**Hand-over note: window cleaning robot, after the visit**

The customer makes household appliances for one large manufacturer, which sells them under its own name. It wants a mains-powered robot that cleans upright window panes by itself, for homes with windows that are hard to reach. The manufacturer reopens the price every year and expects about 3% off each time. The customer therefore wants a product that starts cheap and has few different parts to negotiate over.

What they need:

- 100,000 robots a year, at no more than €40 ex works without the adapter.
- At most 320 x 160 x 85 mm, to fit the carton insert they already use, and at most 1.3 kg without the cord.
- Supply from their existing adapter: 24 V, 90 W at most, on a 5.5 x 2.1 mm barrel plug with a screw collar.
- The cloth must rub over the glass at 0.3 m/s or more. Their soiling test showed streaks below that.
- The cloth must reach the window frame before the housing does.
- It must turn back at a frame, and also at the open edge of frameless glass.
- If the mains fails, it must stay on a wet upright pane for at least 15 minutes, so that somebody can fetch it.
- Their safety rope ends in an eye with an M5 threaded shank. In a fall of 1 m it pulls with 220 N, and the robot must stay on it.
- Any lithium battery must be certified to IEC 62133-2.
- The user puts the robot on the glass and takes it off with one hand, and changes the cloth for washing without tools.
- It works with wet cloths and household glass cleaner, so the air and surfaces around it are damp.

Processes and suppliers are ours to choose.

---

## What holds it, and what pulls it off

I plan for a mass of 1.14 kg, so the weight is 11.2 N. Suction has to turn that into friction on wet glass, where I assume a coefficient of 0.24. That asks for at least 11.2 / 0.24 = 47 N of pressing force, on battery too.

The other loads are 220 N on the rope and the drag of the cloth. Damp air passes through the machine all the time.

## Two turning pads, one fan

| Choice | Option | At the brief's limits | Result |
|---|---|---|---|
| Travel | Two belts beside one suction chamber | With 20 mm belts the chamber is 120 x 320 mm and holds well. The cloth rubs only at travelling speed, so at 0.3 m/s it crosses a 1 m pane in about 3 s and must stop at each open edge | Rejected |
| Travel | Two turning pads, which take turns as pivot | The cloth's speed is separate from the travel | Chosen |
| Suction | A fan for each pad | A leak under one pad spares the other, but it needs a second motor, impeller and driver | Rejected on price |
| Suction | One fan between the pads | One duct serves both | Chosen |
| Disc drive | Upright motor with planetary gears | 85 - 20 (pad and gap) - 2 (floor) - 41.3 (motor) - 2.5 (shell) leaves 19 mm; two 5 mm bearings then leave 9 mm for a ratio of 115, or 3 mm for each of three stages | Rejected |
| Disc drive | Lying motor, worm and spur gears | Fits beside the disc shaft | Chosen |

The pads are 144 mm across at 146 mm centres, which makes the robot 290 mm long. They stand out past the shell by 6 mm at the sides and 11 mm at the ends, so the cloth meets a frame first.

## Making and sealing the vacuum

The cloth ring presses only outside a 115 mm circle, so the vacuum fills everything inside it. Taking 120 mm as the mean sealing circle, 4,400 Pa on two pads gives 2 x 0.0113 m² x 4,400 = 99 N.

The impeller is 66 mm across and turns at 27,300 rpm. Its tip speed is 94.3 m/s, and 1.2 x 94.3² = 10.7 kPa, of which we need 41%. The fan motor gives 5.5 mN m an ampere, so 3.4 A gives 18.7 mN m against a rating of 20. Pressure and current are estimates and the rating is only 7% above the need, so a sample has to prove both. The motor measures 42 x 14 mm and weighs 94 g. The drawn pieces come to 1.10 kg, which leaves 40 g of the planned 1.14 kg for the leads and what sits on the boards.

The shroud's neck runs in the duct cover with a radial gap of 0.5 mm. Two pins on the fan hood centre it there. The air leaves through 26 slots in the two hand grips, which are about 78 mm apart near the top.

A greased rubber lip seals each disc to the base. Foam seals the duct and the cloth ring.

## Turning the discs

A wiping pad is allowed 13.5 N of drag, set by controlling the suction. That is 13.5 x 0.06 = 0.81 N m, or 0.85 with the lip seal. Swinging the body about a pivot pad takes up to 11.2 x 0.073 = 0.82 N m against the weight. The wiping pad's reaction adds to this or relieves it, so the controller turns that pad the way that helps against the weight.

The ratio is 30 x 50 / 13 = 115. At an estimated efficiency of 60%, the motor must give 0.85 / (115 x 0.6) = 12.3 mN m. A brushed size 385 motor stalls at 48 mN m and runs free at 9,000 rpm, so it still turns at 6,700 rpm and the disc at 58 rpm. At the 1 A current limit the disc gets about 1.5 N m.

At that peak the spur teeth carry 1.5 / 0.02 = 75 N. The worm's thrust stays in its own ball bearing, because the motor and its plate can float at least 0.4 mm each way in their slot.

Two 688 bearings carry each disc shaft. At most the pad's whole suction load of 50 N goes up the shaft into the upper bearing, the gear cover and its four screws. A sintered hub takes the torque from the shaft's 5.5 mm flats and passes it to the plastic disc on a 16 mm hexagon.

Each cloth ring snaps on with six catches that overlap by 0.5 mm. Six dogs take the torque: 1.5 / 0.05 / 6 = 5 N each.

## Staying up when the mains fails

The battery is a bought pack of four cells, 14.8 V and 650 mAh, or 9.6 Wh. I estimate that the fan needs 26 W for 2,500 Pa, which with 1 W for the logic gives 21 minutes. At 20,600 rpm the fan's back-EMF is 20,600 / 1,750 = 11.8 V, below the pack's 14.8 V, though that falls as it empties. How long the loaded pack still drives the fan at this speed has to be measured.

The rope's eye screws into a brass anchor in the end wall. The anchor's hexagonal head drops behind a fork of the base, so the pull doesn't rest on the shell's press fit. The neck sees 220 / 18.8 mm² = 12 MPa. The ABS fork and its ties take the same pull, and their stress is still to be worked out.

## Materials and processes at 100,000 a year

| Pieces | Material | Process, and what it asks |
|---|---|---|
| Shell, buttons | ABS | Injection moulding; the grip slots widen toward the core, and one slide forms the anchor's hole |
| Base, duct cover, gear covers, discs | ABS | Injection moulding; drafted walls, cored screw towers |
| Fan hood, impeller, shroud | PA6-GF30 | Injection moulding; impeller and shroud are welded, then balanced |
| Cloth rings | PP | Injection moulding; windows under the catches avoid slides |
| Window, light pipe | PC | Injection moulding |
| Cord grommet | TPE | Injection moulding |
| Worms, rope anchor | Brass C360 | Turning |
| Worm wheels, disc wheels | Acetal | Injection moulding; worm wheels are then hobbed, disc wheel bores sized |
| Pinions; disc hubs | Sintered steel; sintered stainless steel | Pressing and sintering; no undercuts, chamfered bores |
| Disc shafts | Stainless steel 303 | Turning, milled flats, ground journals |
| Motor plates, cord clamp | Galvanised steel DX51D | Stamping |
| Disc seals | NBR | Rubber moulding, without a gate at the sealing edge |
| Gaskets, battery pads | Foam | Die cutting |
| Pressure tube | Silicone | Cut from tube |
| Cloths | Microfibre fabric | Cut and sewn, with an elastic hem |
| Three boards | FR4 | Etched, populated and varnished against the damp exhaust |

Motors, battery, bearings, axles, plugs, switches and screws are bought.

## Leads

No wire crosses a turning joint. The long leads run over the motors and the hood to the main board. Only the two drives share a plug type there. The supply has two contacts a pole, since one carries 3 A and the adapter gives 3.75 A. A crimped ferrule under a steel plate takes the cord's pull.

## Building and opening it

1. Lower bearings and pinion axles go into the base, then disc shafts, and each motor meshed with its worm wheel. The gear covers trap them.
2. The duct cover follows, then the fan unit, main board and battery.
3. The shell is fitted out separately, plugged in beside the base, and closed with six screws from below.
4. Disc seals, discs and pads go on last.

For service, the pads peel off by hand, which uncovers the four shell screws above them; the two at the waist are always free.

## Check against the brief

| Target | Verdict |
|---|---|
| 320 x 160 x 85 mm | Met: 290 x 144 x 76 mm, without rope eye and cord |
| 1.3 kg | Met: 1.14 kg estimated |
| 24 V, 90 W | To be tested: fan 61 + drives 27 + logic 1 = 89 W at rated load, before the loss in the regulator. The charger's 5 W would make it 94 W, so the charger rests while a drive runs, and wiping starts only when the battery holds enough for 15 minutes. One drive at its 1 A limit beside the other would make it 100 W, so the controller then stops the wiping pad, which leaves at most 86 W. The cord ends in a bought socket for the plug |
| Cloth at 0.3 m/s | To be tested: π x 0.115 x 58 / 60 = 0.35 m/s at the innermost rubbing circle with the pad turning on the spot. The pad's travel subtracts from this on one side, and the body's swing can slow the turning, so the controller keeps the travel below 0.015 m/s |
| Cloth reaches the frame first | Met for the housing; at the cord end the rope's eye can touch a deep frame first, so the anchor must move inward |
| Turning back at frames and open edges | Frames to be tested: motor current shows them. Open edges missed: duct pressure shows them only by a leak, and the pivot pad slips after a loss of 4,400 x 0.1 / 11.9 = 37 Pa. Sensors that find the edge ahead of the pads aren't in the model yet |
| 15 minutes on wet glass | To be tested: 21 minutes by energy, but 56.5 N x 0.24 holds only 13.6 N against 11.2 N |
| Rope, 220 N | To be tested |
| IEC 62133-2 | To be tested; required of the pack's supplier |
| One-hand use, cloth change without tools | To be tested with users |
| Wet cloths, damp air, glass cleaner | Wet cloths missed: the pivot pad has only 0.1 N to spare, so they may be damp but not soaked until the sealing circles grow. The rest to be tested: boards are varnished and bearings sealed, but the drive motors lie open in the exhaust, and cleaner can crack stressed ABS and PC |
| €40 | Not costed: quotes are needed for 32 kinds of made piece and the bought parts. One fan, brushed motors without encoders, identical drives and moulded housings serve it |

Grip on wet glass is the main weakness. On battery the margin is thin. On the mains, while one pad wipes, the pivot pad alone carries the 11.2 N. With a fan motor rated at 15 mN m we would get 3,400 Pa, and the pad would hold only 38.5 x 0.24 = 9.2 N. It must press with more than 47 N, which takes 47 / 0.0113 = 4,160 Pa, plus what the turning and the cord take. The fan therefore has a stronger and dearer motor and gives 4,400 Pa, for 26 x (4,400 / 2,500)^1.5 = 61 W.

The pivot pad so holds 49.7 x 0.24 = 11.9 N. With one pad above the other no suction is enough, since the wiping pad then twists the pivot pad with all that it can grip. The robot is therefore put on level, and the controller, which has an accelerometer, lets it wipe only within 45° of that. There the weight's 0.58 to 0.82 N m nearly cancels the wiping pad's 11.9 x 0.06 = 0.71 N m. If the robot is put on steeper, it holds on, sounds its buzzer and doesn't wipe. At most 0.13 N m is left to twist the pivot pad, or 2.2 N at 0.06 m, and with the weight that asks for √(11.2² + 2.2²) = 11.4 N. The wiping pad also drags against its travel. It turns at 0.36 m/s at 0.06 m, so a travel of 0.035 m/s would cost 11.9 x 0.035 / (2 x 0.36) = 0.6 N, and the pivot pad would slip on the way up. The controller therefore keeps the travel below 0.015 m/s, where the drag is 0.25 N. At 0.146 m it raises the twist to at most 0.17 N m, or 2.8 N, and the need to √(11.45² + 2.8²) = 11.8 N.

That leaves 0.1 N, or 10 g of hanging cord, and only 90 - 61 - 27 - 1 = 1 W for more suction. If the cloth seals at 115 mm instead of 120, the pad holds only 4,400 x 0.0104 x 0.24 = 11.0 N and slips. So the need for wet cloths is still missed: they may be damp but not soaked. The pull of the cord and the friction of soaked cloths have to be worked out in a test, and the model has nothing yet that takes the cord's weight off the pads. Before release the sealing circles must grow, for which 320 x 160 mm leaves room, and the cord needs a hanger. The rope is the safeguard. A leak under one pad weakens both.

The 8° worm doesn't lock by itself when greased, and a shorted motor only slows it, so the controller keeps the pivot's motor powered against the weight while the other pad wipes. If the mains fails, it stops the wiping pad first and the pivot's motor after that. At rest both pads grip, and the body can't swing about either.

design.py (build123d, millimetres) builds the pieces and their assembly, and ends with product, the parts list, where each made piece names the folder of its shop programs. Its other words: bodies: what moves as one, the first standing still; joins: how the copies of a body hold; joints: a tree, each at 0 in the pose drawn; stops: copies that meet at the end of a range; couples: gears, screws, belts and cables; cables: drawn only; order: each copy with the way it comes from, and how far; show: about six seconds of the product at work; stands: false if it is held, hung or bolted down; mounted: what a wall, door or bench holds; bends: pressed aside as the other moves; yearly: how many are made in a year; spec: the ratings, loads, sizes and flows of such a product; drives: what moves each axis. Part 1 of 3:

FILE: design.py
"""Twin-disc window cleaning robot. Y runs along the body (the cord end at -Y), X across it, Z away from the glass."""

import functools
import math

from build123d import *


# ---- general
WALL = 2.0
DRAFT = 0.7  # degrees, on ribs, bosses and inner walls
SHUT_OFF = 3.5  # degrees, where the halves of a mould shut on each other
INSIDE_R, ROOT_R = WALL / 2, 0.6  # inside corners between walls, and the roots of ribs and bosses
SCREW_D, SCREW_L, SCREW_PILOT, SCREW_CLEAR, BOSS_D = 2.9, 9.5, 2.3, 3.2, 6.2  # thread-forming screws of the housings
SMALL_D, SMALL_L, SMALL_PILOT, SMALL_CLEAR, SMALL_BOSS_D = 2.2, 6.5, 1.75, 2.4, 4.6  # those of the boards
LEAD_IN, PUNCH_LAND = 0.4, 0.2  # the chamfers of sintered pieces end in a land

# ---- shell
SHELL_L, SHELL_W, SHELL_WALL = 267, 131, 2.5
SIDE_R, END_R, CORNER_R = 575, 335, 38  # arcs of the plan
RIM_Z, TOP_Z, SIDE_LEAN = 23, 76, 3
SEAM_Z, SEAM_STEP, RIM_BEVEL = 30, 0.1, 0.9  # a fine line runs round the skirt; the rim's edge is broken by a bevel
ROOF_SLOPE, CREST, CROWN_R, EDGE_R = 0.145, 28, 400, 5.5  # the top falls to both ends from a round crest, and is crowned across
SCOOP_X, SCOOP_Z, SCOOP_R, SCOOP_L, SCOOP_FULL, SCOOP_EDGE_R = 72.5, 74.5, 33.5, 79, 3.1, 2.5  # grips: barrels along Y
SLOTS, SLOT_PITCH, SLOT_W, SLOT_END_X, SLOT_TOP_Z, SLOT_DROP = 13, 5, 1.3, 55, 70, 3
POWER_Y, START_Y, BUTTON_D, BUTTON_PLAY, BUTTON_MOUTH_R = 80.5, 102, 13.6, 0.25, 0.9
WINDOW_Y, WINDOW_W, WINDOW_R, WINDOW_LIP = -83, 13, 3, 1.5
LAMP_YS, LAMP_D = (-95, -102), 1.8
CORD_Y, CORD_D, GROMMET_D = -116, 4, 7
ANCHOR_Z, ANCHOR_D, ANCHOR_THREAD = 31.5, 7, 5
SHELL_SCREWS = [(x * 46.5, y * 105, 44) for x in (-1, 1) for y in (-1, 1)] + [(x * 58, 0, 30) for x in (-1, 1)]  # x, y, height of the joint
SLEEVE_Z, SLEEVE_WALL, KEY_W, BUTTON_FLOAT = 60.9, 1.4, 2, 0.4  # guides of the buttons
GROMMET_FLANGE_D, GROMMET_SEAT_Z, GROMMET_BORE, GROMMET_SQUEEZE = 11, 57.3, 3.7, 0.3
CLAMP_Z, CLAMP_X, CLAMP_W, CLAMP_T = 55.3, 9.5, 13, 1.5
FERRULE_AF, FERRULE_L, FERRULE_FLANGE_D, FERRULE_T = 4.4, 4.5, 8, 0.4  # as crimped on the cord

# ---- pads and discs
DISC_Y, PAD_D, PAD_H, CLOTH_T, HEM_D = 73, 144, 18, 5, 106
LAND_D, RELIEF, LEDGE_T = 115, 1.2, 1.5  # the ring presses the cloth only outside LAND_D, so that the vacuum fills a circle of 115
RING_SEAT_D, RING_WALL, CATCHES, CATCH_W, CATCH_T, CATCH_Z, BARB, BARB_RISE, BARB_WINDOW = 88, 1.5, 6, 10.5, 1.3, 15, 0.6, 0.5, 1.8
RING_GASKET_T, RING_GASKET_GAP, RING_LIP_W, RING_LIP_H = 1.5, 1.05, 1, 0.9
RING_Z, RING_TOP_Z = CLOTH_T, PAD_H - CLOTH_T
LEDGE_Z = RING_Z + RELIEF + LEDGE_T
DISC_Z = LEDGE_Z + RING_GASKET_GAP
DISC_D, DISC_TOP_Z, DISC_OPEN_D, DISC_WEB_D, VANES, VANE_T = 97, 16.5, 79, 52, 12, 1.6
SPLINES, SPLINE_D, SPLINE_W, SPLINE_POINT, DOG_W, DOG_Z = 60, 100, 2.5, 2.1, 2.4, 14.6  # splines of the disc, dogs of the ring
HUB_AF, HUB_CORNER_R, HUB_L, HUB_PRESS, HUB_PLAY, HUB_FLAT_PLAY = 16, 1.5, 8, 0.12, 0.04, 0.1
SEAL_BORE, SEAL_W, SEAL_T, LIP_D, LIP_T, LIP_BEND = 81, 2.5, 1.8, 93.5, 0.85, 1

# ---- base and duct
BASE_Z, DECK_Z, RIM_TOP_Z, BASE_PLAY = 20, 37, 29, 0.25
FLOOR_Z, COVER_TOP_Z = BASE_Z + WALL, DECK_Z + WALL
GATE_Z, GATE_WELL_D, GATE_WELL_LEAN = 17.7, 6.5, 30  # the base is filled through a dimple between the pads
DUCT = [(-26.2, 36), (-26.2, 93), (-42, 93), (-42, 16), (-14, -18)]  # half of the duct wall's middle line
DUCT_R, PORT_D, GASKET_W, GASKET_T, GASKET_GAP = 6, 77, 3.6, 1.5, 1
COVER_EDGE = [(51.5, 21), (15, 21), (0, 44.5), (-24.3, 44.5), (-24.3, 94), (-30, 102.3), (-38.5, 102.3), (-44, 94), (-44, 72), (-51.5, 66)]  # half of the cover's outline
COVER_SCREWS = [(-34, 98.7), (-47.5, 62), (-47.5, 22), (-3.5, 41), (45, 3)]  # of one half
BOSS_TIES = [(-34, 95), (-44, 62), (-44, 22), (-15.9, 91.1), (-12.3, 51.9), (46.6, 75)]  # webs from a boss to the wall beside it
TOWER_BORE, TOWER_WALL, TOWER_TIE = 6.2, 1.7, 9.4
ANCHOR_NECK, ANCHOR_AF, ANCHOR_HEAD, ANCHOR_PRESS, FORK_BACK, FORK_FUNNEL, FORK_FLARE = 6.5, 11, 3, 0.08, 3, 1.2, 4
BATTERY_Y, BATTERY_L, BATTERY_W, BATTERY_PLAY = 112.5, 52, 29, 0.4
SOUND_HOLES, SOUND_HOLE_D = [(-12 - 4 * k, -122) for k in range(4)], 2.4  # under the buzzer, outside the disc's seal
PRESSER_X, PRESSER_SIZE, PRESSER_GAP = 19, (8, 14, 3), 2.1

# ---- disc drives: the worm turns a helical wheel, and the pinion under that turns the spur wheel on the disc shaft
MODULE, PRESSURE_ANGLE, BACKLASH = 0.8, 20, 0.16  # the backlash comes off the worm and the pinion
WORM_PITCH_D, WHEEL_TEETH, PINION_TEETH, SPUR_TEETH, SHIFT = 5.6, 30, 13, 50, 0.3
HELIX = math.degrees(math.asin(MODULE / WORM_PITCH_D))
WORM_LEAD = math.pi * MODULE / math.cos(math.radians(HELIX))
WORM_D, WORM_ROOT_D, WHEEL_PITCH_D = WORM_PITCH_D + 2 * MODULE, WORM_PITCH_D - 2.5 * MODULE, WORM_LEAD * WHEEL_TEETH / math.pi
SPUR_CENTRES, TRAIN_ANGLE = MODULE * (PINION_TEETH + SPUR_TEETH) / 2, 20  # from the disc shaft to the pinion
PINION_X, PINION_Y = SPUR_CENTRES * math.cos(math.radians(TRAIN_ANGLE)), DISC_Y + SPUR_CENTRES * math.sin(math.radians(TRAIN_ANGLE))
PINION_AT, WORM_X = (PINION_X, PINION_Y), PINION_X + (WHEEL_PITCH_D + WORM_PITCH_D) / 2
WORM_THREAD_L, WORM_HUB_D, WORM_BORE, WORM_BORE_L, WORM_COLLAR_D, JOURNAL_D = 9, 6, 2.28, 5.7, 5, 2.99
WORM_TIP, WORM_SHOULDER, WORM_COLLAR, WORM_HUB, WORM_END = -15, -9, -7.7, 7.3, 13  # from the middle of the mesh toward the motor
WHEEL_W, WHEEL_HUB_D, WHEEL_RIM_D, WEB_T = 6, 14, 18.6, 2.4
PINION_Z, PINION_STEP_Z, PINION_TOP_Z, PINION_STUB_D, PINION_BORE, PINION_PRESS = 22.6, 33.6, 40.4, 10.8, 4.04, 0.05
AXLE_D, AXLE_L, AXLE_Z, AXLE_BOSS_D = 4, 24, 19, 8
SPUR_Z, SPUR_W, SPUR_RIM_D, SPUR_HUB_Z, SPUR_HUB_L = 24.5, 8, 33, 27.5, 10
POCKET_D, WHEEL_POCKET_D, CHANNEL_W, DOME_Z = 42.4, 27.2, 10.1, 41.2
GEAR_COVER_EDGE = [(20.9, 35.5), (56.3, 35.5), (56.3, 68), (52, 91), (30, 91), (2, 60), (2, 45.2), (20.9, 43.5)]
GEAR_SCREWS, GEAR_DOWELS, DOWEL_D, DOWEL_L = [(-18.5, 94), (-14, 49), (17, 48), (50.5, 75)], [(5, 48.2), (48, 87)], 3, 7
BEARING_BORE, BEARING_D, BEARING_W, BEARING_INNER_D, BEARING_LIP_D = 8, 16, 5, 10.6, 13.4  # 688-2RS
SEAT_PLAY, CRUSH, CRUSH_RIBS, END_FLOAT, SHAFT_D = 0.4, 0.1, 6, 0.2, 8.005  # the journals are ground to k5
LOW_BEARING_Z, TOP_BEARING_Z = 21.5, DOME_Z
SHAFT_Z, SHAFT_AF, COLLAR_D, KNURL_D, SPUR_BORE = DISC_Z + WALL, 5.5, 10.4, 9, 8.9
MOTOR_Y, MOTOR_D, MOTOR_L, MOTOR_BOSS_D, MOTOR_SHAFT_D, MOTOR_SHAFT_L, MOTOR_SCREW_R, MOTOR_TAB_R = 66, 27.7, 37.8, 10, 2.3, 8, 8, 9.1  # size 385
MOTOR_TAB_L, MOTOR_TAB_RISE, MOTOR_TAIL = 5, 1.2, 3.5
PLATE_W, PLATE_T, PLATE_FOOT, PLATE_PLAY = 18, 1.5, 14.7, 0.2
MOTOR_FLOAT = 0.6  # motor and plate follow the worm's end play, so that its thrust stays in its own bearing
SADDLE_Y, ARCH_W, MOTOR_AIR = 35.5, 3.5, 0.8
THRUST_BORE, THRUST_D, THRUST_W, THRUST_INNER_D, THRUST_LIP_D, THRUST_PLAY = 3, 10, 4, 5.2, 8.2, 0.15  # 623-2RS
THRUST_Y = PINION_Y - WORM_SHOULDER
CLIP_BORE, CLIP_D, CLIP_T, CLIP_PLAY = 2.3, 6, 0.6, 0.05  # DIN 6799
WORM_GROOVE = WORM_SHOULDER - THRUST_W - CLIP_T - 2 * CLIP_PLAY

# ---- fan
IMPELLER_D, INLET_D, BLADES, BLADE_T, BLADE_H, BLADE_SWEEP, BLADE_R, IMPELLER_T = 66, 22, 11, 1.2, 4.5, 55, 26, 1.5
SHROUD_Z, NECK_WALL, NECK_L, NECK_GAP, BALANCE_W, BALANCE_H = 40.8, 1.2, 3.8, 0.5, 1.5, 1
SCARF_H, SCARF_ANGLE = 0.5, 25  # the welded joint at the blades' tips
IMPELLER_Z = SHROUD_Z + IMPELLER_T + BLADE_H  # underside of the bladed plate
FAN_HUB_D, FAN_HUB_L, FAN_HUB_TOP, FAN_PRESS, FAN_SHAFT_D, FAN_SHAFT_FLAT = 9, 6, 4, 0.02, 4, 1.5
HOOD_Z, HOOD_EARS, HOOD_PIN_ANGLE, HOOD_PIN_D = 51.5, [(40.5, 24), (44, 118)], 35, 1.8  # ears: radius, angle
HOOD_PIN_HOLE, HOOD_SLOT_L, HOOD_LUG_D = 1.9, 2.7, 6  # in the duct cover
SCROLL_R, SCROLL_GROWTH, SCROLL_START, SCROLL_SWEEP, OUTLET_ANGLE, OUTLET_W = 34.5, 5, 55, 100, 168, 14
FAN_MOTOR_Z, FAN_MOTOR_D, FAN_MOTOR_L, FAN_BOSS_D, FAN_SCREW_R, COLLAR_H = HOOD_Z + WALL, 42, 14, 12, 12.5, 3  # a motor wound to order, in no catalogue
TAP_AT, TAP_D, TUBE_D, TUBE_BORE, MEMBRANE_D, MEMBRANE_T = (33.7, -76), 5.2, 8, 5, 8, 0.3  # the pressure tap over the duct

# ---- boards
BOARD_T, MAIN_Z, SMALL_Z = 1.6, 46, 52.9
MAIN_EDGE = [(-43, -74), (-43, -122.5), (43, -122.5), (43, -40), (26, -40), (26, -43.5), (12, -43.5), (12, -74)]
MAIN_CORNER_R, MAIN_NOTCH_D = 24, 24
MAIN_POSTS, MAIN_BOSSES = [(-31, -114), (31, -114)], [(38.5, -47.5), (38.5, -86)]  # on the base, on the duct cover
SMALL_W, SMALL_YS, SMALL_SCREW_X, SMALL_SCREW_YS, SMALL_PLUG_Y = 27, (58, 108), 10, (91, 69, -91), 62
SWITCH_W, SWITCH_H, SWITCH_BODY_H, SWITCH_KNOB_D, SWITCH_TRAVEL = 6, 5, 3.5, 3.5, 0.25
SERIES = {"PH": (2.0, 3.9, 4.5, 6, 8), "XH": (2.5, 4.9, 5.75, 7, 9.8)}  # JST: pitch, length beyond the pins, width, height, mated height
MAIN_PLUGS = {  # series, pins, x, y; only the two drives, at opposite edges, have plugs of one kind
    "fan": ("PH", 6, 20.5, -48), "battery": ("XH", 3, 28, -56), "supply": ("XH", 4, 25, -65), "drive A": ("PH", 2, 38, -57),
    "drive B": ("PH", 2, -37, -78), "buttons": ("PH", 4, -24, -77.5), "receiver": ("PH", 5, -24, -86)}

UP = (Align.CENTER, Align.CENTER, Align.MIN)
DOWN = (Align.CENTER, Align.CENTER, Align.MAX)
HALF_TURN = Rot(0, 0, 180)


def both_ends(points):
    """The inside repeats after half a turn about the fan's axis."""
    return [*points, *[(-x, -y) for x, y in points]]


def twice(shape):
    return [shape, HALF_TURN * shape]


def drafted(sketch, z0, z1, angle=DRAFT):
    """The sketch drawn from z0 to z1, narrowing on the way."""
    solids = [Solid.extrude_taper(f if f.normal_at().Z > 0 else -f, (0, 0, abs(z1 - z0)), angle) for f in sketch.faces()]
    return [Pos(0, 0, z0) * (s if z1 > z0 else s.mirror(Plane.XY)) for s in solids]


def peg(at, d, z0, z1, angle=DRAFT):
    """A boss or a cored hole, d across at z0, narrowing toward z1."""
    high = abs(z1 - z0)
    return Solid.make_cone(d / 2, d / 2 - high * math.tan(math.radians(angle)), high, Plane((*at, z0), z_dir=(0, 0, z1 - z0)))


def pin(at, d, z0, z1):
    """A plain round."""
    return Solid.make_cylinder(d / 2, abs(z1 - z0), Plane((*at, min(z0, z1))))


def seat(at, d, z0, z1):
    """A plain hole with a lead-in at its mouth z0."""
    return pin(at, d, z0, z1).fuse(peg(at, d + 2 * LEAD_IN, z0, z0 + math.copysign(LEAD_IN, z1 - z0), 45))


def drilled(d, z0, z1):
    """A blind hole on the axis, full size down to z1, with the drill's point."""
    return pin((0, 0), d, z0, z1).fuse(Solid.make_cone(d / 2, 0, 0.3 * d, Plane((0, 0, z1), z_dir=(0, 0, z1 - z0))))


def pilot(at, d, z0, z1):
    """A cored hole with a lead-in at its mouth z0."""
    return peg(at, d + 0.05, z0, z1, 0.55).fuse(peg(at, d + 2 * LEAD_IN, z0, z0 + math.copysign(LEAD_IN, z1 - z0), 45))


def rib(x0, x1, y0, y1, z0, z1, angle=DRAFT):
    """A block that narrows from z0 toward z1."""
    return drafted(Pos((x0 + x1) / 2, (y0 + y1) / 2) * Face.make_rect(abs(x1 - x0), abs(y1 - y0)), z0, z1, angle)[0]


def coved(room, end=0, r=INSIDE_R):
    """A room that leaves a fillet round its floor (end 0) or its ceiling (end -1)."""
    return room.fillet(r, room.faces().sort_by(Axis.Z)[end].edges())


def rooted(standing, r=ROOT_R):
    """A wall, rib or boss with a fillet round its foot."""
    foot = Plane.XY.offset(standing.vertices().sort_by(Axis.Z)[0].Z)
    with BuildPart() as rounded:
        with Locations(foot):
            Box(SHELL_W, SHELL_L, WALL, align=DOWN)
        add(standing)
        fillet(rounded.faces().sort_by(SortBy.AREA)[-2].inner_wires()[0].edges(), r)
        split(bisect_by=foot)
    return rounded.part


def on_worm_axis(d, y0, y1):
    return Solid.make_cylinder(d / 2, y1 - y0, Plane((WORM_X, y0, DECK_Z), x_dir=(0, 0, -1), z_dir=(0, 1, 0)))


def across_worm(half, y0, y1, z0, z1, angle=DRAFT):
    """A block that reaches half to each side of the worm's axis."""
    return rib(WORM_X - half, WORM_X + half, y0, y1, z0, z1, angle)


def polar(r, degrees):
    return (r * math.cos(math.radians(degrees)), r * math.sin(math.radians(degrees)))


def hexagon(across, corner_r=0):
    with BuildSketch() as outline:
        RegularPolygon(across / 2, 6, major_radius=False)
        if corner_r:
            fillet(outline.vertices(), corner_r)
    return outline.sketch


# ================================================================ shell and what it carries
def roof(y):
    """Height of the top on the centre line."""
    return TOP_Z - ROOF_SLOPE * (math.hypot(y, CREST) - CREST)


def lean(z):
    return (z - RIM_Z) * math.tan(math.radians(SIDE_LEAN))


def plan(inset):
    with BuildSketch() as outline:
        Rectangle(2 * SHELL_W, 2 * SHELL_L)
        for side in (-1, 1):
            with Locations((side * (SHELL_W / 2 - SIDE_R), 0)):
                add(Rot(0, 0, 90) * Face(Wire.make_circle(SIDE_R - inset)), mode=Mode.INTERSECT)
            with Locations((0, side * (SHELL_L / 2 - END_R))):
                Circle(END_R - inset, mode=Mode.INTERSECT)
        fillet(outline.vertices(), CORNER_R - inset)
    return outline.sketch


@functools.cache
def crown(inset):
    """All that lies under the top face, lowered by inset."""
    reach, half = SHELL_L / 2 + 6, SHELL_W / 2 + 6
    with BuildPart() as under:
        for y in (reach * k / 7 for k in range(-7, 8)):
            with BuildSketch(Plane.XZ.offset(-y)):
                with BuildLine():
                    top, fall = roof(y) - inset, half * half / (2 * CROWN_R)
                    arch = Bezier((-half, top - fall), (0, top + fall), (half, top - fall))
                    Polyline(arch @ 1, (half, -1), (-half, -1), arch @ 0)
                make_face()
        loft()
    return under.part


def scoop(grow):
    r, half = SCOOP_R + grow, SCOOP_L / 2 + grow
    turns = [math.radians(a) for a in range(-75, 76, 15)]
    reach = [(abs(math.cos(t)) ** SCOOP_FULL + abs(math.sin(t)) ** SCOOP_FULL) ** (-1 / SCOOP_FULL) for t in turns]
    with BuildPart() as barrel:
        with BuildSketch(Plane.XY.offset(SCOOP_Z)):
            with BuildLine():
                side = Spline([(SCOOP_X + r * k * math.cos(t), half * k * math.sin(t)) for t, k in zip(turns, reach)])
                Polyline(side @ 1, (SCOOP_X, (side @ 1).Y), (SCOOP_X, (side @ 0).Y), side @ 0)
            make_face()
        revolve(axis=Axis((SCOOP_X, 0, SCOOP_Z), (0, 1, 0)))
    return barrel.part


@functools.cache
def skin(inset, scoop_inset, grip_edge_r=0):
    """The body of the shell, or a room inside it."""
    with BuildPart() as body:
        add(drafted(plan(inset), RIM_Z, TOP_Z + 1, SIDE_LEAN))
        add(crown(inset), mode=Mode.INTERSECT)
        fillet(body.faces().sort_by(Axis.Z)[-1].edges(), EDGE_R - inset)
        add(twice(scoop(scoop_inset)), mode=Mode.SUBTRACT)
        if grip_edge_r:
            grips = [f for f in body.faces().filter_by(GeomType.REVOLUTION) if abs(f.center().X) > SCOOP_R / 2]
            fillet([e for f in grips for e in f.edges()], grip_edge_r)
    return body.part


def slots():
    """Outlets in one grip; they widen downward, toward the core."""
    cutters, foot_z, spread = [], DECK_Z + 4, math.tan(math.radians(DRAFT))
    for k in range(SLOTS):
        place = k - SLOTS // 2
        y, top = place * SLOT_PITCH, SLOT_TOP_Z - SLOT_DROP * (place / (SLOTS // 2)) ** 2 - SLOT_W / 2
        foot = SLOT_W / 2 + spread * (top - foot_z)
        with BuildPart() as cutter:
            with BuildSketch(Plane.YZ.offset(SCOOP_X - SCOOP_R - 5)):
                with BuildLine():
                    Polyline((y - SLOT_W / 2, top), (y - foot, foot_z), (y + foot, foot_z), (y + SLOT_W / 2, top))
                    ThreePointArc((y + SLOT_W / 2, top), (y, top + SLOT_W / 2), (y - SLOT_W / 2, top))
                make_face()
            extrude(amount=SLOT_END_X - (SCOOP_X - SCOOP_R - 5))
            add(peg((SLOT_END_X, y), 2 * foot, foot_z, top))
        cutters.append(cutter.part)
    return cutters


def window_outline(grow):
    with BuildSketch() as outline:
        with Locations((0, WINDOW_Y)):
            RectangleRounded(WINDOW_W + 2 * grow, WINDOW_W + 2 * grow, WINDOW_R + grow)
    return outline.sketch


ANCHOR_Y = -(SHELL_L / 2 - lean(ANCHOR_Z))
ANCHOR_PLACE = Plane((0, ANCHOR_Y, ANCHOR_Z), x_dir=(0, 0, 1), z_dir=(0, -1, 0))
SMALL_TOP_Z = SMALL_Z + BOARD_T
SMALL_SCREWS = [(x * SMALL_SCREW_X, y) for y in SMALL_SCREW_YS for x in (-1, 1)]
CLAMP_SCREWS = [(x * CLAMP_X, CORD_Y) for x in (-1, 1)]
BATTERY_TOP_Z = FLOOR_Z + BATTERY_W


def make_shell():
    ceiling = lambda x, y: roof(y) - x * x / (2 * CROWN_R) - SHELL_WALL
    with BuildPart() as fittings:
        for x, y, z in SHELL_SCREWS:
            add(peg((x, y), BOSS_D + 0.6, z + 22, z))
        add([peg(at, SMALL_BOSS_D + 0.3, roof(at[1]), SMALL_TOP_Z) for at in SMALL_SCREWS])
        add([peg(at, SMALL_BOSS_D + 0.2, roof(CORD_Y), CLAMP_Z) for at in CLAMP_SCREWS])
        add([peg((0, y), BUTTON_D + 2 * (BUTTON_PLAY + SLEEVE_WALL) + 0.3, roof(y) + 1, SLEEVE_Z) for y in (POWER_Y, START_Y)])
        add(peg((0, CORD_Y), GROMMET_FLANGE_D - 1, roof(CORD_Y), GROMMET_SEAT_Z))
        add([rib(x - 0.75, x + 0.75, BATTERY_Y - 6, BATTERY_Y + 6, roof(BATTERY_Y), BATTERY_TOP_Z + PRESSER_GAP) for x in (-PRESSER_X, PRESSER_X)])
        add(skin(SHELL_WALL / 2, SHELL_WALL / 2), mode=Mode.INTERSECT)
    with BuildPart() as shell:
        add([skin(0, 0, SCOOP_EDGE_R), *drafted(plan(-SEAM_STEP), RIM_Z, SEAM_Z, SIDE_LEAN)])
        chamfer(shell.faces().sort_by(Axis.Z)[0].edges(), RIM_BEVEL)
        add(skin(SHELL_WALL, SHELL_WALL, INSIDE_R), mode=Mode.SUBTRACT)
        add([s for cutter in slots() for s in twice(cutter)], mode=Mode.SUBTRACT)
        add(fittings.part)
        add([pilot((x, y), SCREW_PILOT, z, ceiling(x, y) if y else z + SCREW_L) for x, y, z in SHELL_SCREWS], mode=Mode.SUBTRACT)
        add([pilot(at, SMALL_PILOT, SMALL_TOP_Z, ceiling(*at)) for at in SMALL_SCREWS], mode=Mode.SUBTRACT)
        add([pilot(at, SMALL_PILOT, CLAMP_Z, ceiling(*at) + 0.6) for at in CLAMP_SCREWS], mode=Mode.SUBTRACT)
        for y in (POWER_Y, START_Y):
            add(peg((0, y), BUTTON_D + 2 * BUTTON_PLAY + 0.12, SLEEVE_Z, TOP_Z, 0.5), mode=Mode.SUBTRACT)
            add(rib(0, BUTTON_D, y - KEY_W / 2 - BUTTON_PLAY, y + KEY_W / 2 + BUTTON_PLAY, SLEEVE_Z, SLEEVE_Z + 1.3), mode=Mode.SUBTRACT)
        fillet([e for w in shell.faces().sort_by(Axis.Z)[-1].inner_wires() for e in w.edges()], BUTTON_MOUTH_R)
        extrude(Pos(0, 0, SLEEVE_Z) * window_outline(0.1), amount=TOP_Z - SLEEVE_Z, mode=Mode.SUBTRACT)
        add([pin((0, y), LAMP_D + 0.1, SMALL_TOP_Z, TOP_Z) for y in LAMP_YS], mode=Mode.SUBTRACT)
        add(seat((0, CORD_Y), GROMMET_D, GROMMET_SEAT_Z, TOP_Z), mode=Mode.SUBTRACT)
        with Locations(ANCHOR_PLACE):
            Cylinder((ANCHOR_D - ANCHOR_PRESS) / 2, 4 * SHELL_WALL, mode=Mode.SUBTRACT)
    return shell.part


SWITCH_TOP_Z = SMALL_TOP_Z + SWITCH_H


def button(y):
    """A hollow cap, flush with the top; it lies on its switch with free play under the sleeve, and a key keeps its sloping face in line."""
    flange_z = SLEEVE_Z - BUTTON_FLOAT
    with BuildPart() as room:
        add(peg((0, y), BUTTON_D - 2.6, SWITCH_TOP_Z, TOP_Z))
        add(crown(1.5), mode=Mode.INTERSECT)
        add(peg((0, y), 3, TOP_Z, SWITCH_TOP_Z), mode=Mode.SUBTRACT)
        fillet(room.faces().sort_by(Axis.Z)[-1].outer_wire().edges(), 0.4)
    with BuildPart() as cap:
        add(peg((0, y), BUTTON_D, flange_z, TOP_Z, 0.5))
        add(crown(0), mode=Mode.INTERSECT)
        fillet(cap.faces().sort_by(Axis.Z)[-1].edges(), 0.4)
        add(pin((0, y), BUTTON_D + 2 * SLEEVE_WALL, SWITCH_TOP_Z, flange_z))
        add(rib(0, BUTTON_D / 2 + SLEEVE_WALL - 0.2, y - KEY_W / 2, y + KEY_W / 2, flange_z, SLEEVE_Z + 0.8))
        add(room.part, mode=Mode.SUBTRACT)
    return cap.part


def make_power_button():
    return button(POWER_Y)


def make_start_button():
    return button(START_Y)


def make_window():
    """Flush pane of infrared-clear plastic; its lip is glued to the ceiling."""
    with BuildPart() as lip:
        extrude(window_outline(WINDOW_LIP), amount=TOP_Z)
        add(crown(SHELL_WALL), mode=Mode.INTERSECT)
    with BuildPart() as window:
        extrude(window_outline(0), amount=TOP_Z)
        add(crown(0), mode=Mode.INTERSECT)
        add(lip.part)
        add(crown(SHELL_WALL + 1.2), mode=Mode.SUBTRACT)
        with BuildPart(mode=Mode.SUBTRACT) as recess:
            extrude(window_outline(-1.4), amount=TOP_Z)
            add(crown(1.5), mode=Mode.INTERSECT)
            fillet(recess.faces().sort_by(Axis.Z)[-1].edges(), 0.6)
    return window.part


PIPE_FOOT_Z = SMALL_TOP_Z + 1.8
PIPE_Y = sum(LAMP_YS) / 2


def make_light_pipe():
    """Two pins on a bridge that is glued to the ceiling; their feet stand over the lamps."""
    with BuildPart() as bridge:
        with BuildSketch():
            with Locations((0, PIPE_Y)):
                SlotCenterToCenter(LAMP_YS[0] - LAMP_YS[1], 4.4, rotation=90)
        extrude(amount=TOP_Z)
        add(crown(SHELL_WALL + 1.4), mode=Mode.SUBTRACT)
        add([peg((0, y), 2.6, roof(y), PIPE_FOOT_Z, 1.5) for y in LAMP_YS])
        add(crown(SHELL_WALL), mode=Mode.INTERSECT)
    with BuildPart() as pipe:
        add([pin((0, y), LAMP_D, roof(y) - SHELL_WALL - 1, TOP_Z) for y in LAMP_YS])
        add(crown(0), mode=Mode.INTERSECT)
        add(bridge.part)
    return pipe.part


FERRULE_Z = CLAMP_Z - CLAMP_T


def make_cord_grommet():
    """Soft bend relief, tight on the cord and its ferrule; the clamp squeezes its flange."""
    with BuildPart() as grommet:
        add(peg((0, CORD_Y), GROMMET_D, GROMMET_SEAT_Z, TOP_Z, 0.5))
        add(crown(-0.3), mode=Mode.INTERSECT)
        fillet(grommet.faces().sort_by(Axis.Z)[-1].edges(), 0.4)
        add(pin((0, CORD_Y), GROMMET_FLANGE_D, CLAMP_Z - GROMMET_SQUEEZE, GROMMET_SEAT_Z))
        add([pin((0, CORD_Y), GROMMET_BORE, SMALL_Z, TOP_Z), pin((0, CORD_Y), FERRULE_AF + 0.2, SMALL_Z, FERRULE_Z + FERRULE_L + 0.2)], mode=Mode.SUBTRACT)
        add(peg((0, CORD_Y), CORD_D + 2.1, roof(CORD_Y) + 1, roof(CORD_Y) - 3.5, 17), mode=Mode.SUBTRACT)
    return grommet.part


def make_cord_clamp():
    """Anchors the cord: the ferrule's flange bears on it, and the ferrule's hexagon can't turn in it."""
    with BuildPart() as clamp:
        with BuildSketch():
            RectangleRounded(2 * CLAMP_X + 7, CLAMP_W, 3)
            add(hexagon(FERRULE_AF + 0.15), mode=Mode.SUBTRACT)
            with GridLocations(2 * CLAMP_X, 0, 2, 1):
                Circle(SMALL_CLEAR / 2, mode=Mode.SUBTRACT)
        extrude(amount=CLAMP_T)
    return clamp.part


ANCHOR_L = ANCHOR_NECK + ANCHOR_HEAD


def make_rope_anchor():
    """Takes the M5 eye of the safety rope. Its knurled neck is pressed flush into the shell, a corner of the hexagon down; that drops behind a fork of the base."""
    with BuildPart() as anchor:
        Cylinder(ANCHOR_D / 2, ANCHOR_NECK, align=DOWN)
        chamfer(anchor.edges().sort_by(Axis.Z)[-1], 0.3)
        with BuildSketch(Plane.XY.offset(-ANCHOR_NECK)):
            RegularPolygon(ANCHOR_AF / 2, 6, major_radius=False)
        extrude(amount=-ANCHOR_HEAD)
        add(seat((0, 0), ANCHOR_THREAD, 0, -ANCHOR_L), mode=Mode.SUBTRACT)
    return anchor.part


# ================================================================ base, cover and fan
def duct(grow):
    with BuildSketch() as outline:
        Polygon(*both_ends(DUCT), align=None)
        fillet(outline.vertices(), DUCT_R)
        offset(amount=grow)
    return outline.sketch


PLATE_Y = MOTOR_Y + PLATE_T
THRUST_END_Y, WORM_TIP_Y = THRUST_Y + THRUST_W + THRUST_PLAY, PINION_Y - WORM_TIP


def gear_room(grow, front_y):
    """The pockets of both wheels with the worm's channel."""
    with BuildSketch() as outline:
        with Locations((0, DISC_Y)):
            Circle(POCKET_D / 2 + grow)
        with Locations(PINION_AT):
            Circle(WHEEL_POCKET_D / 2 + grow)
        with Locations((WORM_X, front_y)):
            Rectangle(CHANNEL_W + 2 * grow, THRUST_END_Y + grow - front_y, align=UP[1:])
        if not grow:
            fillet([v for v in outline.vertices() if abs(math.dist((v.X, v.Y), PINION_AT) - WHEEL_POCKET_D / 2) < 0.01], 0.8)
    return outline.sketch


def thrust_wall(z0):
    """With the channel's end it shuts in the worm's bearing; it stands on z0 and reaches the worm's axis."""
    y = THRUST_Y - THRUST_PLAY + abs(DECK_Z - z0) * math.tan(math.radians(DRAFT))
    with BuildPart() as wall:
        add(across_worm(CHANNEL_W / 2 + 0.6, y - WALL, y, z0, DECK_Z))
        add([on_worm_axis(THRUST_LIP_D, PINION_Y, THRUST_END_Y), peg(PINION_AT, WHEEL_POCKET_D - 0.2, DECK_Z, z0)], mode=Mode.SUBTRACT)
    return wall.part


def bearing_seat(y, z0, z1):
    """A wide seat, open at z0; the bearing flattens its ribs, which so take up the moulding's scatter."""
    with BuildPart() as room:
        add(peg((0, y), BEARING_D + SEAT_PLAY, z0, z1))
        with Locations((0, y, min(z0, z1))):
            with PolarLocations((BEARING_D - CRUSH) / 2 + 0.7, CRUSH_RIBS):
                Cylinder(0.7, abs(z1 - z0), align=UP, mode=Mode.SUBTRACT)
        add(peg((0, y), BEARING_D + 2 * LEAD_IN, z0, z0 + math.copysign(0.6, z1 - z0), 45))
    return room.part


def dowel_holes():
    """A hexagonal hole, and a slot that points at it. They have no play: a dowel that comes out large dents their flats."""
    (x0, y0), (x1, y1) = GEAR_DOWELS
    with BuildPart() as holes:
        with BuildSketch(Plane.XY.offset(DECK_Z)):
            with Locations((x1, y1)):
                SlotCenterToCenter(0.5, DOWEL_D, rotation=math.degrees(math.atan2(y1 - y0, x1 - x0)))
            add(Pos(x0, y0) * hexagon(DOWEL_D))
        extrude(amount=-DOWEL_L - 1)
        for at in GEAR_DOWELS:
            add([peg(at, DOWEL_D + 2 * LEAD_IN, DECK_Z, DECK_Z - LEAD_IN - 0.1, 45), peg(at, DOWEL_D - 0.3, DECK_Z - DOWEL_L, FLOOR_Z + 1)])
    return list(holes.solids())


def make_base():
    inset = SHELL_WALL + BASE_PLAY
    root = (DECK_Z - FLOOR_Z) * math.tan(math.radians(DRAFT))
    slot_half, saddle_half, saddle_t = PLATE_W / 2 + PLATE_PLAY + root, MOTOR_D / 2 + WALL + root, WALL + 2 * root
    with BuildPart() as drive:  # pockets, seats and motor cradle of one end
        add([peg(at, d + 2 * (WALL + root), FLOOR_Z, DECK_Z) for at, d in (((0, DISC_Y), POCKET_D), (PINION_AT, WHEEL_POCKET_D))])
        add(across_worm(CHANNEL_W / 2 + WALL + root, PLATE_Y + 1, THRUST_END_Y + WALL + root, FLOOR_Z, DECK_Z))
        add(rooted(drive.part, INSIDE_R), mode=Mode.REPLACE)
        add(rooted(across_worm(slot_half + WALL, MOTOR_Y - 1, PLATE_Y + WALL + root, FLOOR_Z, DECK_Z)))
        add(rooted(across_worm(saddle_half, SADDLE_Y, SADDLE_Y + saddle_t, FLOOR_Z, DECK_Z)))
        add(rooted(rib(WORM_X - slot_half - WALL, WORM_X + saddle_half, MOTOR_Y - saddle_t, MOTOR_Y, FLOOR_Z, DECK_Z)))  # the front saddle ends at the slot's inner wall, clear of the gear pockets
        add([rooted(peg(at, BOSS_D + root, FLOOR_Z, DECK_Z)) for at in GEAR_DOWELS])
        add(coved(*drafted(gear_room(0, MOTOR_Y), DECK_Z, FLOOR_Z)), mode=Mode.SUBTRACT)
        add(across_worm(slot_half, MOTOR_Y - MOTOR_FLOAT, PLATE_Y + MOTOR_FLOAT, DECK_Z, FLOOR_Z), mode=Mode.SUBTRACT)
        add(on_worm_axis(MOTOR_D + 0.1, MOTOR_Y - MOTOR_L, MOTOR_Y + MOTOR_FLOAT), mode=Mode.SUBTRACT)
        add([on_worm_axis(THRUST_LIP_D, THRUST_END_Y - 1, WORM_TIP_Y + 1), *dowel_holes()], mode=Mode.SUBTRACT)
        add([thrust_wall(FLOOR_Z), across_worm(0.8, THRUST_Y - 1, THRUST_END_Y + 1, FLOOR_Z, DECK_Z - CHANNEL_W / 2)])
        add([rooted(peg((0, DISC_Y), BEARING_D + SEAT_PLAY + 2 * WALL + 0.2, FLOOR_Z, LOW_BEARING_Z + BEARING_W), INSIDE_R), pin(PINION_AT, AXLE_BOSS_D, FLOOR_Z, PINION_Z - 0.05)])
    with BuildPart() as base:
        add(drafted(plan(inset), RIM_Z, BASE_Z, SIDE_LEAN))
        fillet(base.faces().sort_by(Axis.Z)[0].edges(), 2.5)
        add(drafted(plan(inset), RIM_Z, RIM_TOP_Z, SIDE_LEAN))
        add(coved(*drafted(plan(inset + WALL), RIM_TOP_Z, FLOOR_Z)), mode=Mode.SUBTRACT)
        add(rooted(*drafted(duct(WALL / 2 + 0.1), FLOOR_Z, DECK_Z - GASKET_GAP), INSIDE_R))
        add(coved(*drafted(duct(0.3 - WALL / 2), DECK_Z, FLOOR_Z)), mode=Mode.SUBTRACT)
        add(peg((0, 0), GATE_WELL_D + 2.5, BASE_Z, GATE_Z, GATE_WELL_LEAN))
        add(peg((0, 0), GATE_WELL_D, FLOOR_Z, GATE_Z + WALL, GATE_WELL_LEAN), mode=Mode.SUBTRACT)
        add(twice(drive.part))
        add([peg(at, AXLE_BOSS_D, BASE_Z, AXLE_Z - 1.3) for at in both_ends([PINION_AT])])
        add([seat(at, AXLE_D - PINION_PRESS, PINION_Z, AXLE_Z) for at in both_ends([PINION_AT])], mode=Mode.SUBTRACT)
        add([rooted(peg(at, BOSS_D + root, FLOOR_Z, DECK_Z)) for at in both_ends(COVER_SCREWS + GEAR_SCREWS)])
        add([rib(x - 1.2, x + 1.2, y - 1.2, y + 1.2, FLOOR_Z, DECK_Z - GASKET_T - 0.2) for x, y in both_ends(BOSS_TIES)])
        add([pilot(at, SCREW_PILOT, DECK_Z, FLOOR_Z + 1) for at in both_ends(COVER_SCREWS + GEAR_SCREWS)], mode=Mode.SUBTRACT)
        # screw towers, hollow from below; those at the waist are joined fully to the rim, and end flush with its outside
        within_rim = drafted(plan(inset), RIM_Z, DECK_Z, SIDE_LEAN)[0].fuse(*drafted(plan(inset + WALL / 2), RIM_Z, FLOOR_Z, SIDE_LEAN))
        for x, y, z in SHELL_SCREWS:
            tower = peg((x, y), TOWER_BORE + 2 * TOWER_WALL + (0.6 if y else 0.2), FLOOR_Z, z)
            add(rooted(tower) if y else [tower & within_rim, rib(x, math.copysign(SHELL_W / 2 - inset - WALL / 2, x), -TOWER_TIE / 2, TOWER_TIE / 2, FLOOR_Z, RIM_TOP_Z)])
        add([peg((x, y), TOWER_BORE + (0.6 if y else 0.2), BASE_Z, z - WALL) for x, y, z in SHELL_SCREWS], mode=Mode.SUBTRACT)
        add([pin((x, y), SCREW_CLEAR, BASE_Z, z) for x, y, z in SHELL_SCREWS], mode=Mode.SUBTRACT)
        for at in MAIN_POSTS:
            add(rooted(peg(at, 7, FLOOR_Z, MAIN_Z, 2.5)))
            add([peg(at, 3.8, BASE_Z, MAIN_Z - SMALL_L - 1.5, 2), pilot(at, SMALL_PILOT, MAIN_Z, MAIN_Z - SMALL_L)], mode=Mode.SUBTRACT)
        # battery pocket
        end_x, front_y = BATTERY_L / 2 + BATTERY_PLAY, BATTERY_Y - BATTERY_W / 2 - BATTERY_PLAY
        for side in (-1, 1):
            add(rooted(rib(side * end_x, side * (end_x + 1.7), BATTERY_Y - 13, BATTERY_Y - 4, FLOOR_Z, DECK_Z - 2)))
            add(rooted(rib(side * (end_x + 1), side * (end_x + 7), BATTERY_Y - 9.2, BATTERY_Y - 7.8, FLOOR_Z, DECK_Z - 3)))
            add(rib(side * 7 - 0.8, side * 7 + 0.8, front_y, DISC_Y + POCKET_D / 2, FLOOR_Z, DECK_Z - 2))
            add(rib(side * 14 - 0.8, side * 14 + 0.8, 2 * BATTERY_Y - front_y, SHELL_L / 2 - inset - 1.2, FLOOR_Z, DECK_Z - 2))
        # fork for the rope anchor: a funnel leads the hexagon in, and the eye's shank passes through the back wall
        fork_y, back_y, half = ANCHOR_Y + ANCHOR_NECK, ANCHOR_Y + ANCHOR_L + 0.3, ANCHOR_AF / 2 + 0.3
        add(rib(-half - 2.4, half + 2.4, ANCHOR_Y + SHELL_WALL + 0.3, back_y + FORK_BACK, FLOOR_Z, DECK_Z))
        for x, top in ((-half - 1.1, DECK_Z - 2), (0, ANCHOR_Z - ANCHOR_D / 2), (half + 1.1, DECK_Z - 2)):  # ties to the gear pocket take the rope's pull
            add(rooted(rib(x - 0.85, x + 0.85, back_y + 1, -DISC_Y - POCKET_D / 2 - 0.2, FLOOR_Z, top)))
        add(rib(-half, half, fork_y - 0.2, back_y, DECK_Z, FLOOR_Z), mode=Mode.SUBTRACT)
        add(rib(-half - FORK_FUNNEL, half + FORK_FUNNEL, fork_y - 0.2 - FORK_FUNNEL, back_y + FORK_FUNNEL, DECK_Z, DECK_Z - 2.6, 30), mode=Mode.SUBTRACT)
        for d, reach in ((ANCHOR_D + 0.2, ANCHOR_L), (ANCHOR_THREAD + 0.5, -ANCHOR_L)):
            with BuildSketch(Plane.XZ.offset(-fork_y - 1)):
                with Locations((0, ANCHOR_Z)):
                    Circle(d / 2)
                    Trapezoid(d + 2 * (DECK_Z - ANCHOR_Z) * math.tan(math.radians(FORK_FLARE)), DECK_Z - ANCHOR_Z, 90 + FORK_FLARE, align=UP[1:])
            extrude(amount=reach, mode=Mode.SUBTRACT)
        # suction ports, bearing seats, and the rings that carry the lip seals
        with BuildSketch(Plane.XY.offset(BASE_Z)):
            with Locations((0, DISC_Y), (0, -DISC_Y)):
                Circle(SEAL_BORE / 2)
                Circle(PORT_D / 2 + 0.6, mode=Mode.SUBTRACT)
        extrude(amount=-SEAL_T)
        with BuildSketch(Plane.XY.offset(BASE_Z)):
            with Locations((0, DISC_Y), (0, -DISC_Y)):
                Circle(PORT_D / 2)
                Rectangle(PORT_D, WALL, mode=Mode.SUBTRACT)
            add(duct(-WALL), mode=Mode.INTERSECT)
        extrude(amount=WALL, mode=Mode.SUBTRACT)
        for y in (-DISC_Y, DISC_Y):
            add([bearing_seat(y, LOW_BEARING_Z + BEARING_W, LOW_BEARING_Z), pin((0, y), BEARING_LIP_D, BASE_Z, FLOOR_Z)], mode=Mode.SUBTRACT)
        add([pin(at, SOUND_HOLE_D, BASE_Z, FLOOR_Z) for at in SOUND_HOLES], mode=Mode.SUBTRACT)
    return base.part


def make_duct_gasket():
    with BuildPart() as gasket:
        with BuildSketch():
            add(duct(GASKET_W / 2))
            add(duct(-GASKET_W / 2), mode=Mode.SUBTRACT)
        extrude(amount=GASKET_T)
    return gasket.part


HOOD_SCREWS = both_ends([polar(*ear) for ear in HOOD_EARS])
HOOD_PINS = both_ends([polar(SCROLL_R + WALL / 2, HOOD_PIN_ANGLE)])
FAN_SCREWS = [polar(FAN_SCREW_R, 90 + 120 * k) for k in range(3)]
ARCH_Y, NICHE_Z = PLATE_Y + MOTOR_FLOAT, DECK_Z + MOTOR_SCREW_R + 3.2


def arch(grow, y0, y1, d=MOTOR_D + 0.1, half=MOTOR_D, angle=1):
    """The upper half of a round room on the worm's axis, from y0 to y1; its ends lean in by angle."""
    return on_worm_axis(d + 2 * grow, y0 - 1, y1 + 1) & across_worm(half + grow, y0, y1, DECK_Z, DECK_Z + d, angle)


def cover_rooms(grow):
    """What the gear cover leaves free: wheels and worm, the worm's bearing and end, the upper motor screw, the motor's face and plate."""
    return [*drafted(gear_room(grow, ARCH_Y - 1), DECK_Z, DOME_Z + grow, 0.6),
            arch(grow, THRUST_Y - THRUST_PLAY - grow, THRUST_END_Y + grow, THRUST_D + 0.06), arch(grow, THRUST_END_Y - 1, WORM_TIP_Y + 0.6 + grow, THRUST_LIP_D),
            across_worm(3.2 + grow, ARCH_Y - 1, PLATE_Y + 2.8 + grow, DECK_Z, NICHE_Z + grow),
            arch(grow, MOTOR_Y - ARCH_W - 1 + grow / 2, MOTOR_Y + MOTOR_FLOAT + grow), arch(grow, MOTOR_Y - 1, ARCH_Y + grow, half=PLATE_W / 2 + 2 * PLATE_PLAY)]


def make_gear_cover():
    """One for each drive. Its two dowels enter the base before the top bearing enters its seat. The motor lies open to the air between two narrow arches."""
    socket_z, axle_top = TOP_BEARING_Z + BEARING_W + END_FLOAT, AXLE_Z + AXLE_L + 0.2
    with BuildPart() as cover:
        with BuildSketch(Plane.XY.offset(DECK_Z)) as outline:
            Polygon(*GEAR_COVER_EDGE, align=None)
            fillet(outline.vertices(), 2)
            for x, y in GEAR_SCREWS[:2]:
                SlotCenterPoint((x / 2, (y + DISC_Y) / 2), (x, y), BOSS_D + 0.6)
        extrude(amount=WALL)
        add([*cover_rooms(WALL), arch(WALL, SADDLE_Y, SADDLE_Y + ARCH_W)])
        split(bisect_by=Plane.XY.offset(DECK_Z))
        add(peg((0, DISC_Y), BEARING_D + SEAT_PLAY + 2 * WALL + 0.1, DOME_Z, socket_z + 2.5))
        add([*cover_rooms(0), arch(0, SADDLE_Y - 1, SADDLE_Y + ARCH_W + 1)], mode=Mode.SUBTRACT)
        add(across_worm(MOTOR_D / 2 + MOTOR_AIR, SADDLE_Y + ARCH_W, MOTOR_Y - ARCH_W, DECK_Z, COVER_TOP_Z, 1), mode=Mode.SUBTRACT)
        add(thrust_wall(DOME_Z))
        add([bearing_seat(DISC_Y, DOME_Z, socket_z), pin((0, DISC_Y), BEARING_LIP_D, DOME_Z, socket_z + 0.8)], mode=Mode.SUBTRACT)
        add([peg(PINION_AT, AXLE_BOSS_D - 1, PINION_TOP_Z + END_FLOAT, axle_top + 1.2), peg(PINION_AT, DOWEL_D, axle_top, MAIN_Z)])  # the main board rests on this peg
        add(seat(PINION_AT, AXLE_D + 0.02, PINION_TOP_Z + END_FLOAT, axle_top), mode=Mode.SUBTRACT)
        for at in GEAR_DOWELS:
            add([peg(at, DOWEL_D, DECK_Z, DECK_Z - DOWEL_L + 1, 0.55), peg(at, DOWEL_D - 0.12, DECK_Z - DOWEL_L + 1, DECK_Z - DOWEL_L, 30)])
        add([pin(at, SCREW_CLEAR, DECK_Z, COVER_TOP_Z) for at in GEAR_SCREWS], mode=Mode.SUBTRACT)
    return cover.part


def scroll(grow):
    """Plan of the fan's room, or of its wall: two half scrolls, which widen toward their outlets."""
    with BuildLine() as half:
        lobe = CenterArc(polar(-SCROLL_GROWTH, SCROLL_START), SCROLL_R + SCROLL_GROWTH + grow, SCROLL_START, SCROLL_SWEEP + 2 * grow)
        end = math.degrees(math.atan2((lobe @ 1).Y, (lobe @ 1).X))
        Line(lobe @ 1, CenterArc((0, 0), SCROLL_R + grow, end, SCROLL_START + 180 - end) @ 0)
    with BuildSketch() as outline:
        make_face([e for line in twice(half.line) for e in line.edges()])
    return outline.sketch


def make_duct_cover():
    """The hood's pins stand in a hole and in a slot that points at it, which takes up the scatter of their distance."""
    with BuildPart() as cover:
        with BuildSketch(Plane.XY.offset(DECK_Z)) as outline:
            Polygon(*both_ends(COVER_EDGE), align=None)
            fillet(outline.vertices(), 3)
            add(scroll(WALL + 0.5))
            with Locations(*HOOD_PINS):
                Circle(HOOD_LUG_D / 2)
        extrude(amount=WALL)
        with BuildSketch(Plane.XY.offset(COVER_TOP_Z)):  # stiffening ribs over the duct
            for y in (47, 55, 65):
                with Locations(*both_ends([(-34.5, y)])):
                    Rectangle(17, 1.2)
        extrude(amount=1.5)
        add([peg(at, BOSS_D + 0.3, COVER_TOP_Z, HOOD_Z) for at in HOOD_SCREWS])
        add([pilot(at, SCREW_PILOT, HOOD_Z, COVER_TOP_Z) for at in HOOD_SCREWS], mode=Mode.SUBTRACT)
        add([peg(at, SMALL_BOSS_D + 0.3, COVER_TOP_Z, MAIN_Z) for at in MAIN_BOSSES])
        add([pilot(at, SMALL_PILOT, MAIN_Z, COVER_TOP_Z) for at in MAIN_BOSSES], mode=Mode.SUBTRACT)
        add(peg(TAP_AT, TAP_D, COVER_TOP_Z, COVER_TOP_Z + 3, 2))
        add(peg(TAP_AT, 2.4, DECK_Z, MAIN_Z), mode=Mode.SUBTRACT)
        add([pin(at, SCREW_CLEAR, DECK_Z, COVER_TOP_Z) for at in both_ends(COVER_SCREWS)], mode=Mode.SUBTRACT)
        with BuildSketch(Plane.XY.offset(DECK_Z)):
            with Locations(HOOD_PINS[0]):
                Circle(HOOD_PIN_HOLE / 2)
            with Locations(HOOD_PINS[1]):
                SlotOverall(HOOD_SLOT_L, HOOD_PIN_HOLE, rotation=HOOD_PIN_ANGLE)
        extrude(amount=WALL, mode=Mode.SUBTRACT)
        add(seat((0, 0), INLET_D + 2 * (NECK_WALL + NECK_GAP), COVER_TOP_Z, DECK_Z), mode=Mode.SUBTRACT)
    return cover.part


LEAD_ANGLE, LEAD_Z = -66, 8  # where the fan motor's leads leave it

def make_fan_hood():
    """Its scrolls turn the swirl into pressure, and blow out under the slots of the grips and along the motors, away from the main board. Two pins centre it on the inlet."""
    with BuildPart() as hood:
        add(drafted(scroll(WALL), COVER_TOP_Z, FAN_MOTOR_Z))
        add(coved(*drafted(scroll(0), COVER_TOP_Z, HOOD_Z), -1), mode=Mode.SUBTRACT)
        add(twice(Rot(0, 0, OUTLET_ANGLE) * rib(SCROLL_R / 2, 2 * SCROLL_R, -OUTLET_W / 2, OUTLET_W / 2, COVER_TOP_Z, HOOD_Z, 3)), mode=Mode.SUBTRACT)
        with BuildSketch(Plane.XY.offset(HOOD_Z)):
            for r, angle in HOOD_EARS:
                with PolarLocations(r - 4, 2, angle):
                    SlotCenterToCenter(8, 7)
        extrude(amount=WALL)
        add([peg(at, HOOD_PIN_D, COVER_TOP_Z, DECK_Z + 0.2, 3) for at in HOOD_PINS])
        add(rooted(peg((0, 0), FAN_MOTOR_D + 3.8, FAN_MOTOR_Z, FAN_MOTOR_Z + COLLAR_H, 1), INSIDE_R))
        add(coved(peg((0, 0), FAN_MOTOR_D + 0.6, FAN_MOTOR_Z + COLLAR_H, FAN_MOTOR_Z, 1)), mode=Mode.SUBTRACT)
        add(seat((0, 0), FAN_BOSS_D + 0.1, FAN_MOTOR_Z, HOOD_Z), mode=Mode.SUBTRACT)
        add([pin(at, SCREW_CLEAR, HOOD_Z, FAN_MOTOR_Z) for at in HOOD_SCREWS + FAN_SCREWS], mode=Mode.SUBTRACT)
    return hood.part


def blades(thickness):
    """Backward-curved for a fan that turns anticlockwise."""
    with BuildSketch() as one:
        with BuildLine():
            middle = RadiusArc((INLET_D / 2 + 2.5, 0), polar(IMPELLER_D / 2 - 1.3, -BLADE_SWEEP), BLADE_R)
        SlotArc(middle, thickness)
    with BuildSketch() as ring:
        with PolarLocations(0, BLADES):
            add(one.sketch)
    return ring.sketch


def scarfs(z):
    """The wedges on the blades' tips, from z down; they centre the shroud without play, and start the ultrasonic weld."""
    return drafted(blades(BLADE_T - 2 * BLADE_H * math.tan(math.radians(DRAFT))), z, z - SCARF_H, SCARF_ANGLE)


def shaft_section(d, flats):
    """A round with a flat at each x."""
    with BuildSketch() as outline:
        Circle(d / 2)
        for x in flats:
            with Locations((x + math.copysign(d / 2, x), 0)):
                Rectangle(d, d, mode=Mode.SUBTRACT)
    return outline.sketch


def make_impeller():
    with BuildPart() as impeller:
        Cylinder(IMPELLER_D / 2, IMPELLER_T, align=UP)
        add([peg((0, 0), FAN_HUB_D, 0, FAN_HUB_TOP - FAN_HUB_L, 5), peg((0, 0), FAN_HUB_D, IMPELLER_T, FAN_HUB_TOP, 5)])
        add(drafted(blades(BLADE_T), 0, -BLADE_H))
        fillet([e for w in impeller.faces().sort_by(SortBy.AREA)[-2].inner_wires() for e in w.edges()], BLADE_T / 3)
        add(scarfs(-BLADE_H))
        extrude(shaft_section(FAN_SHAFT_D - FAN_PRESS, [FAN_SHAFT_FLAT - FAN_PRESS / 2]), amount=FAN_HUB_L, both=True, mode=Mode.SUBTRACT)
        chamfer(impeller.faces().sort_by(Axis.Z)[-1].inner_wires()[0].edges(), 0.3)
    return impeller.part


def make_impeller_shroud():
    """Its neck runs in the cover's inlet. The bead under its rim is the stock for balancing."""
    with BuildPart() as shroud:
        add(pin((0, 0), IMPELLER_D, -BALANCE_H, IMPELLER_T))
        add(peg((0, 0), IMPELLER_D - 2 * BALANCE_W, -BALANCE_H, 0, 15), mode=Mode.SUBTRACT)
        add(peg((0, 0), INLET_D + 2 * NECK_WALL, 0, -NECK_L))
        add(peg((0, 0), INLET_D + 0.1, IMPELLER_T, -NECK_L), mode=Mode.SUBTRACT)
        fillet(shroud.faces().sort_by(Axis.Z)[-1].inner_wires()[0].edges(), 1)
        add(scarfs(IMPELLER_T), mode=Mode.SUBTRACT)
    return shroud.part


def make_pressure_tube():
    with BuildPart() as tube:
        with BuildSketch():
            Circle(TUBE_D / 2)
            Circle(TUBE_BORE / 2, mode=Mode.SUBTRACT)
        extrude(amount=MAIN_Z - COVER_TOP_Z + 1)  # longer than its room, so that it seals on the board
    return tube.part


def make_battery_pad():
    with BuildPart() as pad:
        with BuildSketch():
            RectangleRounded(*PRESSER_SIZE[:2], 1)
        extrude(amount=PRESSER_SIZE[2])
    return pad.part


# ================================================================ disc drive
WORM_CHAMFER, WORM_NECK_D = 0.8, WORM_ROOT_D - 0.05


def worm_groove(turns):
    """One lead of the thread's groove, and copies along the axis; a groove faces +y at z = 0."""
    flank = math.tan(math.radians(PRESSURE_ANGLE))
    half = lambda r: WORM_LEAD / 4 + BACKLASH / 2 + (r - WORM_PITCH_D / 2) * flank
    low, high = WORM_ROOT_D / 2, WORM_D / 2 + 0.1
    with BuildPart() as groove:
        with BuildSketch(Plane.XZ):
            Polygon((low, -half(low)), (high, -half(high)), (high, half(high)), (low, half(low)), align=None)
        sweep(path=Edge.make_helix(WORM_LEAD, WORM_LEAD, low), is_frenet=True)
    return [Pos(0, 0, k * WORM_LEAD) * Rot(0, 0, 90) * groove.part for k in range(-turns, turns)]


def make_worm():
    """Single start, right-handed; z = 0 is the middle of the mesh. Its thick, short hub is pressed on the motor's shaft. Collar and clip pass its thrust to the bearing, so that the motor sees none."""
    with BuildPart() as worm:
        Cylinder(WORM_D / 2, WORM_THREAD_L)
        chamfer(worm.edges().filter_by(GeomType.CIRCLE), WORM_CHAMFER)
        for turn in worm_groove(math.ceil(WORM_THREAD_L / 2 / WORM_LEAD) + 1):
            add(turn, mode=Mode.SUBTRACT)
        with BuildPart() as core:
            add([pin((0, 0), WORM_HUB_D, WORM_HUB, WORM_END), pin((0, 0), WORM_NECK_D, WORM_SHOULDER, WORM_HUB), pin((0, 0), JOURNAL_D, WORM_TIP, WORM_SHOULDER)])
            chamfer([core.edges().sort_by(Axis.Z)[0], core.edges().sort_by(Axis.Z)[-1]], 0.2)
            add(pin((0, 0), WORM_COLLAR_D, WORM_SHOULDER, WORM_COLLAR))
            with BuildSketch(Plane.XY.offset(WORM_GROOVE)):
                Circle(JOURNAL_D)
                Circle(CLIP_BORE / 2, mode=Mode.SUBTRACT)
            extrude(amount=CLIP_T + CLIP_PLAY, mode=Mode.SUBTRACT)
        add(drilled(WORM_BORE, WORM_END, WORM_END - WORM_BORE_L - 0.6), mode=Mode.SUBTRACT)
        add(peg((0, 0), WORM_BORE + 0.6, WORM_END, WORM_END - 0.3, 45), mode=Mode.SUBTRACT)
    return worm.part
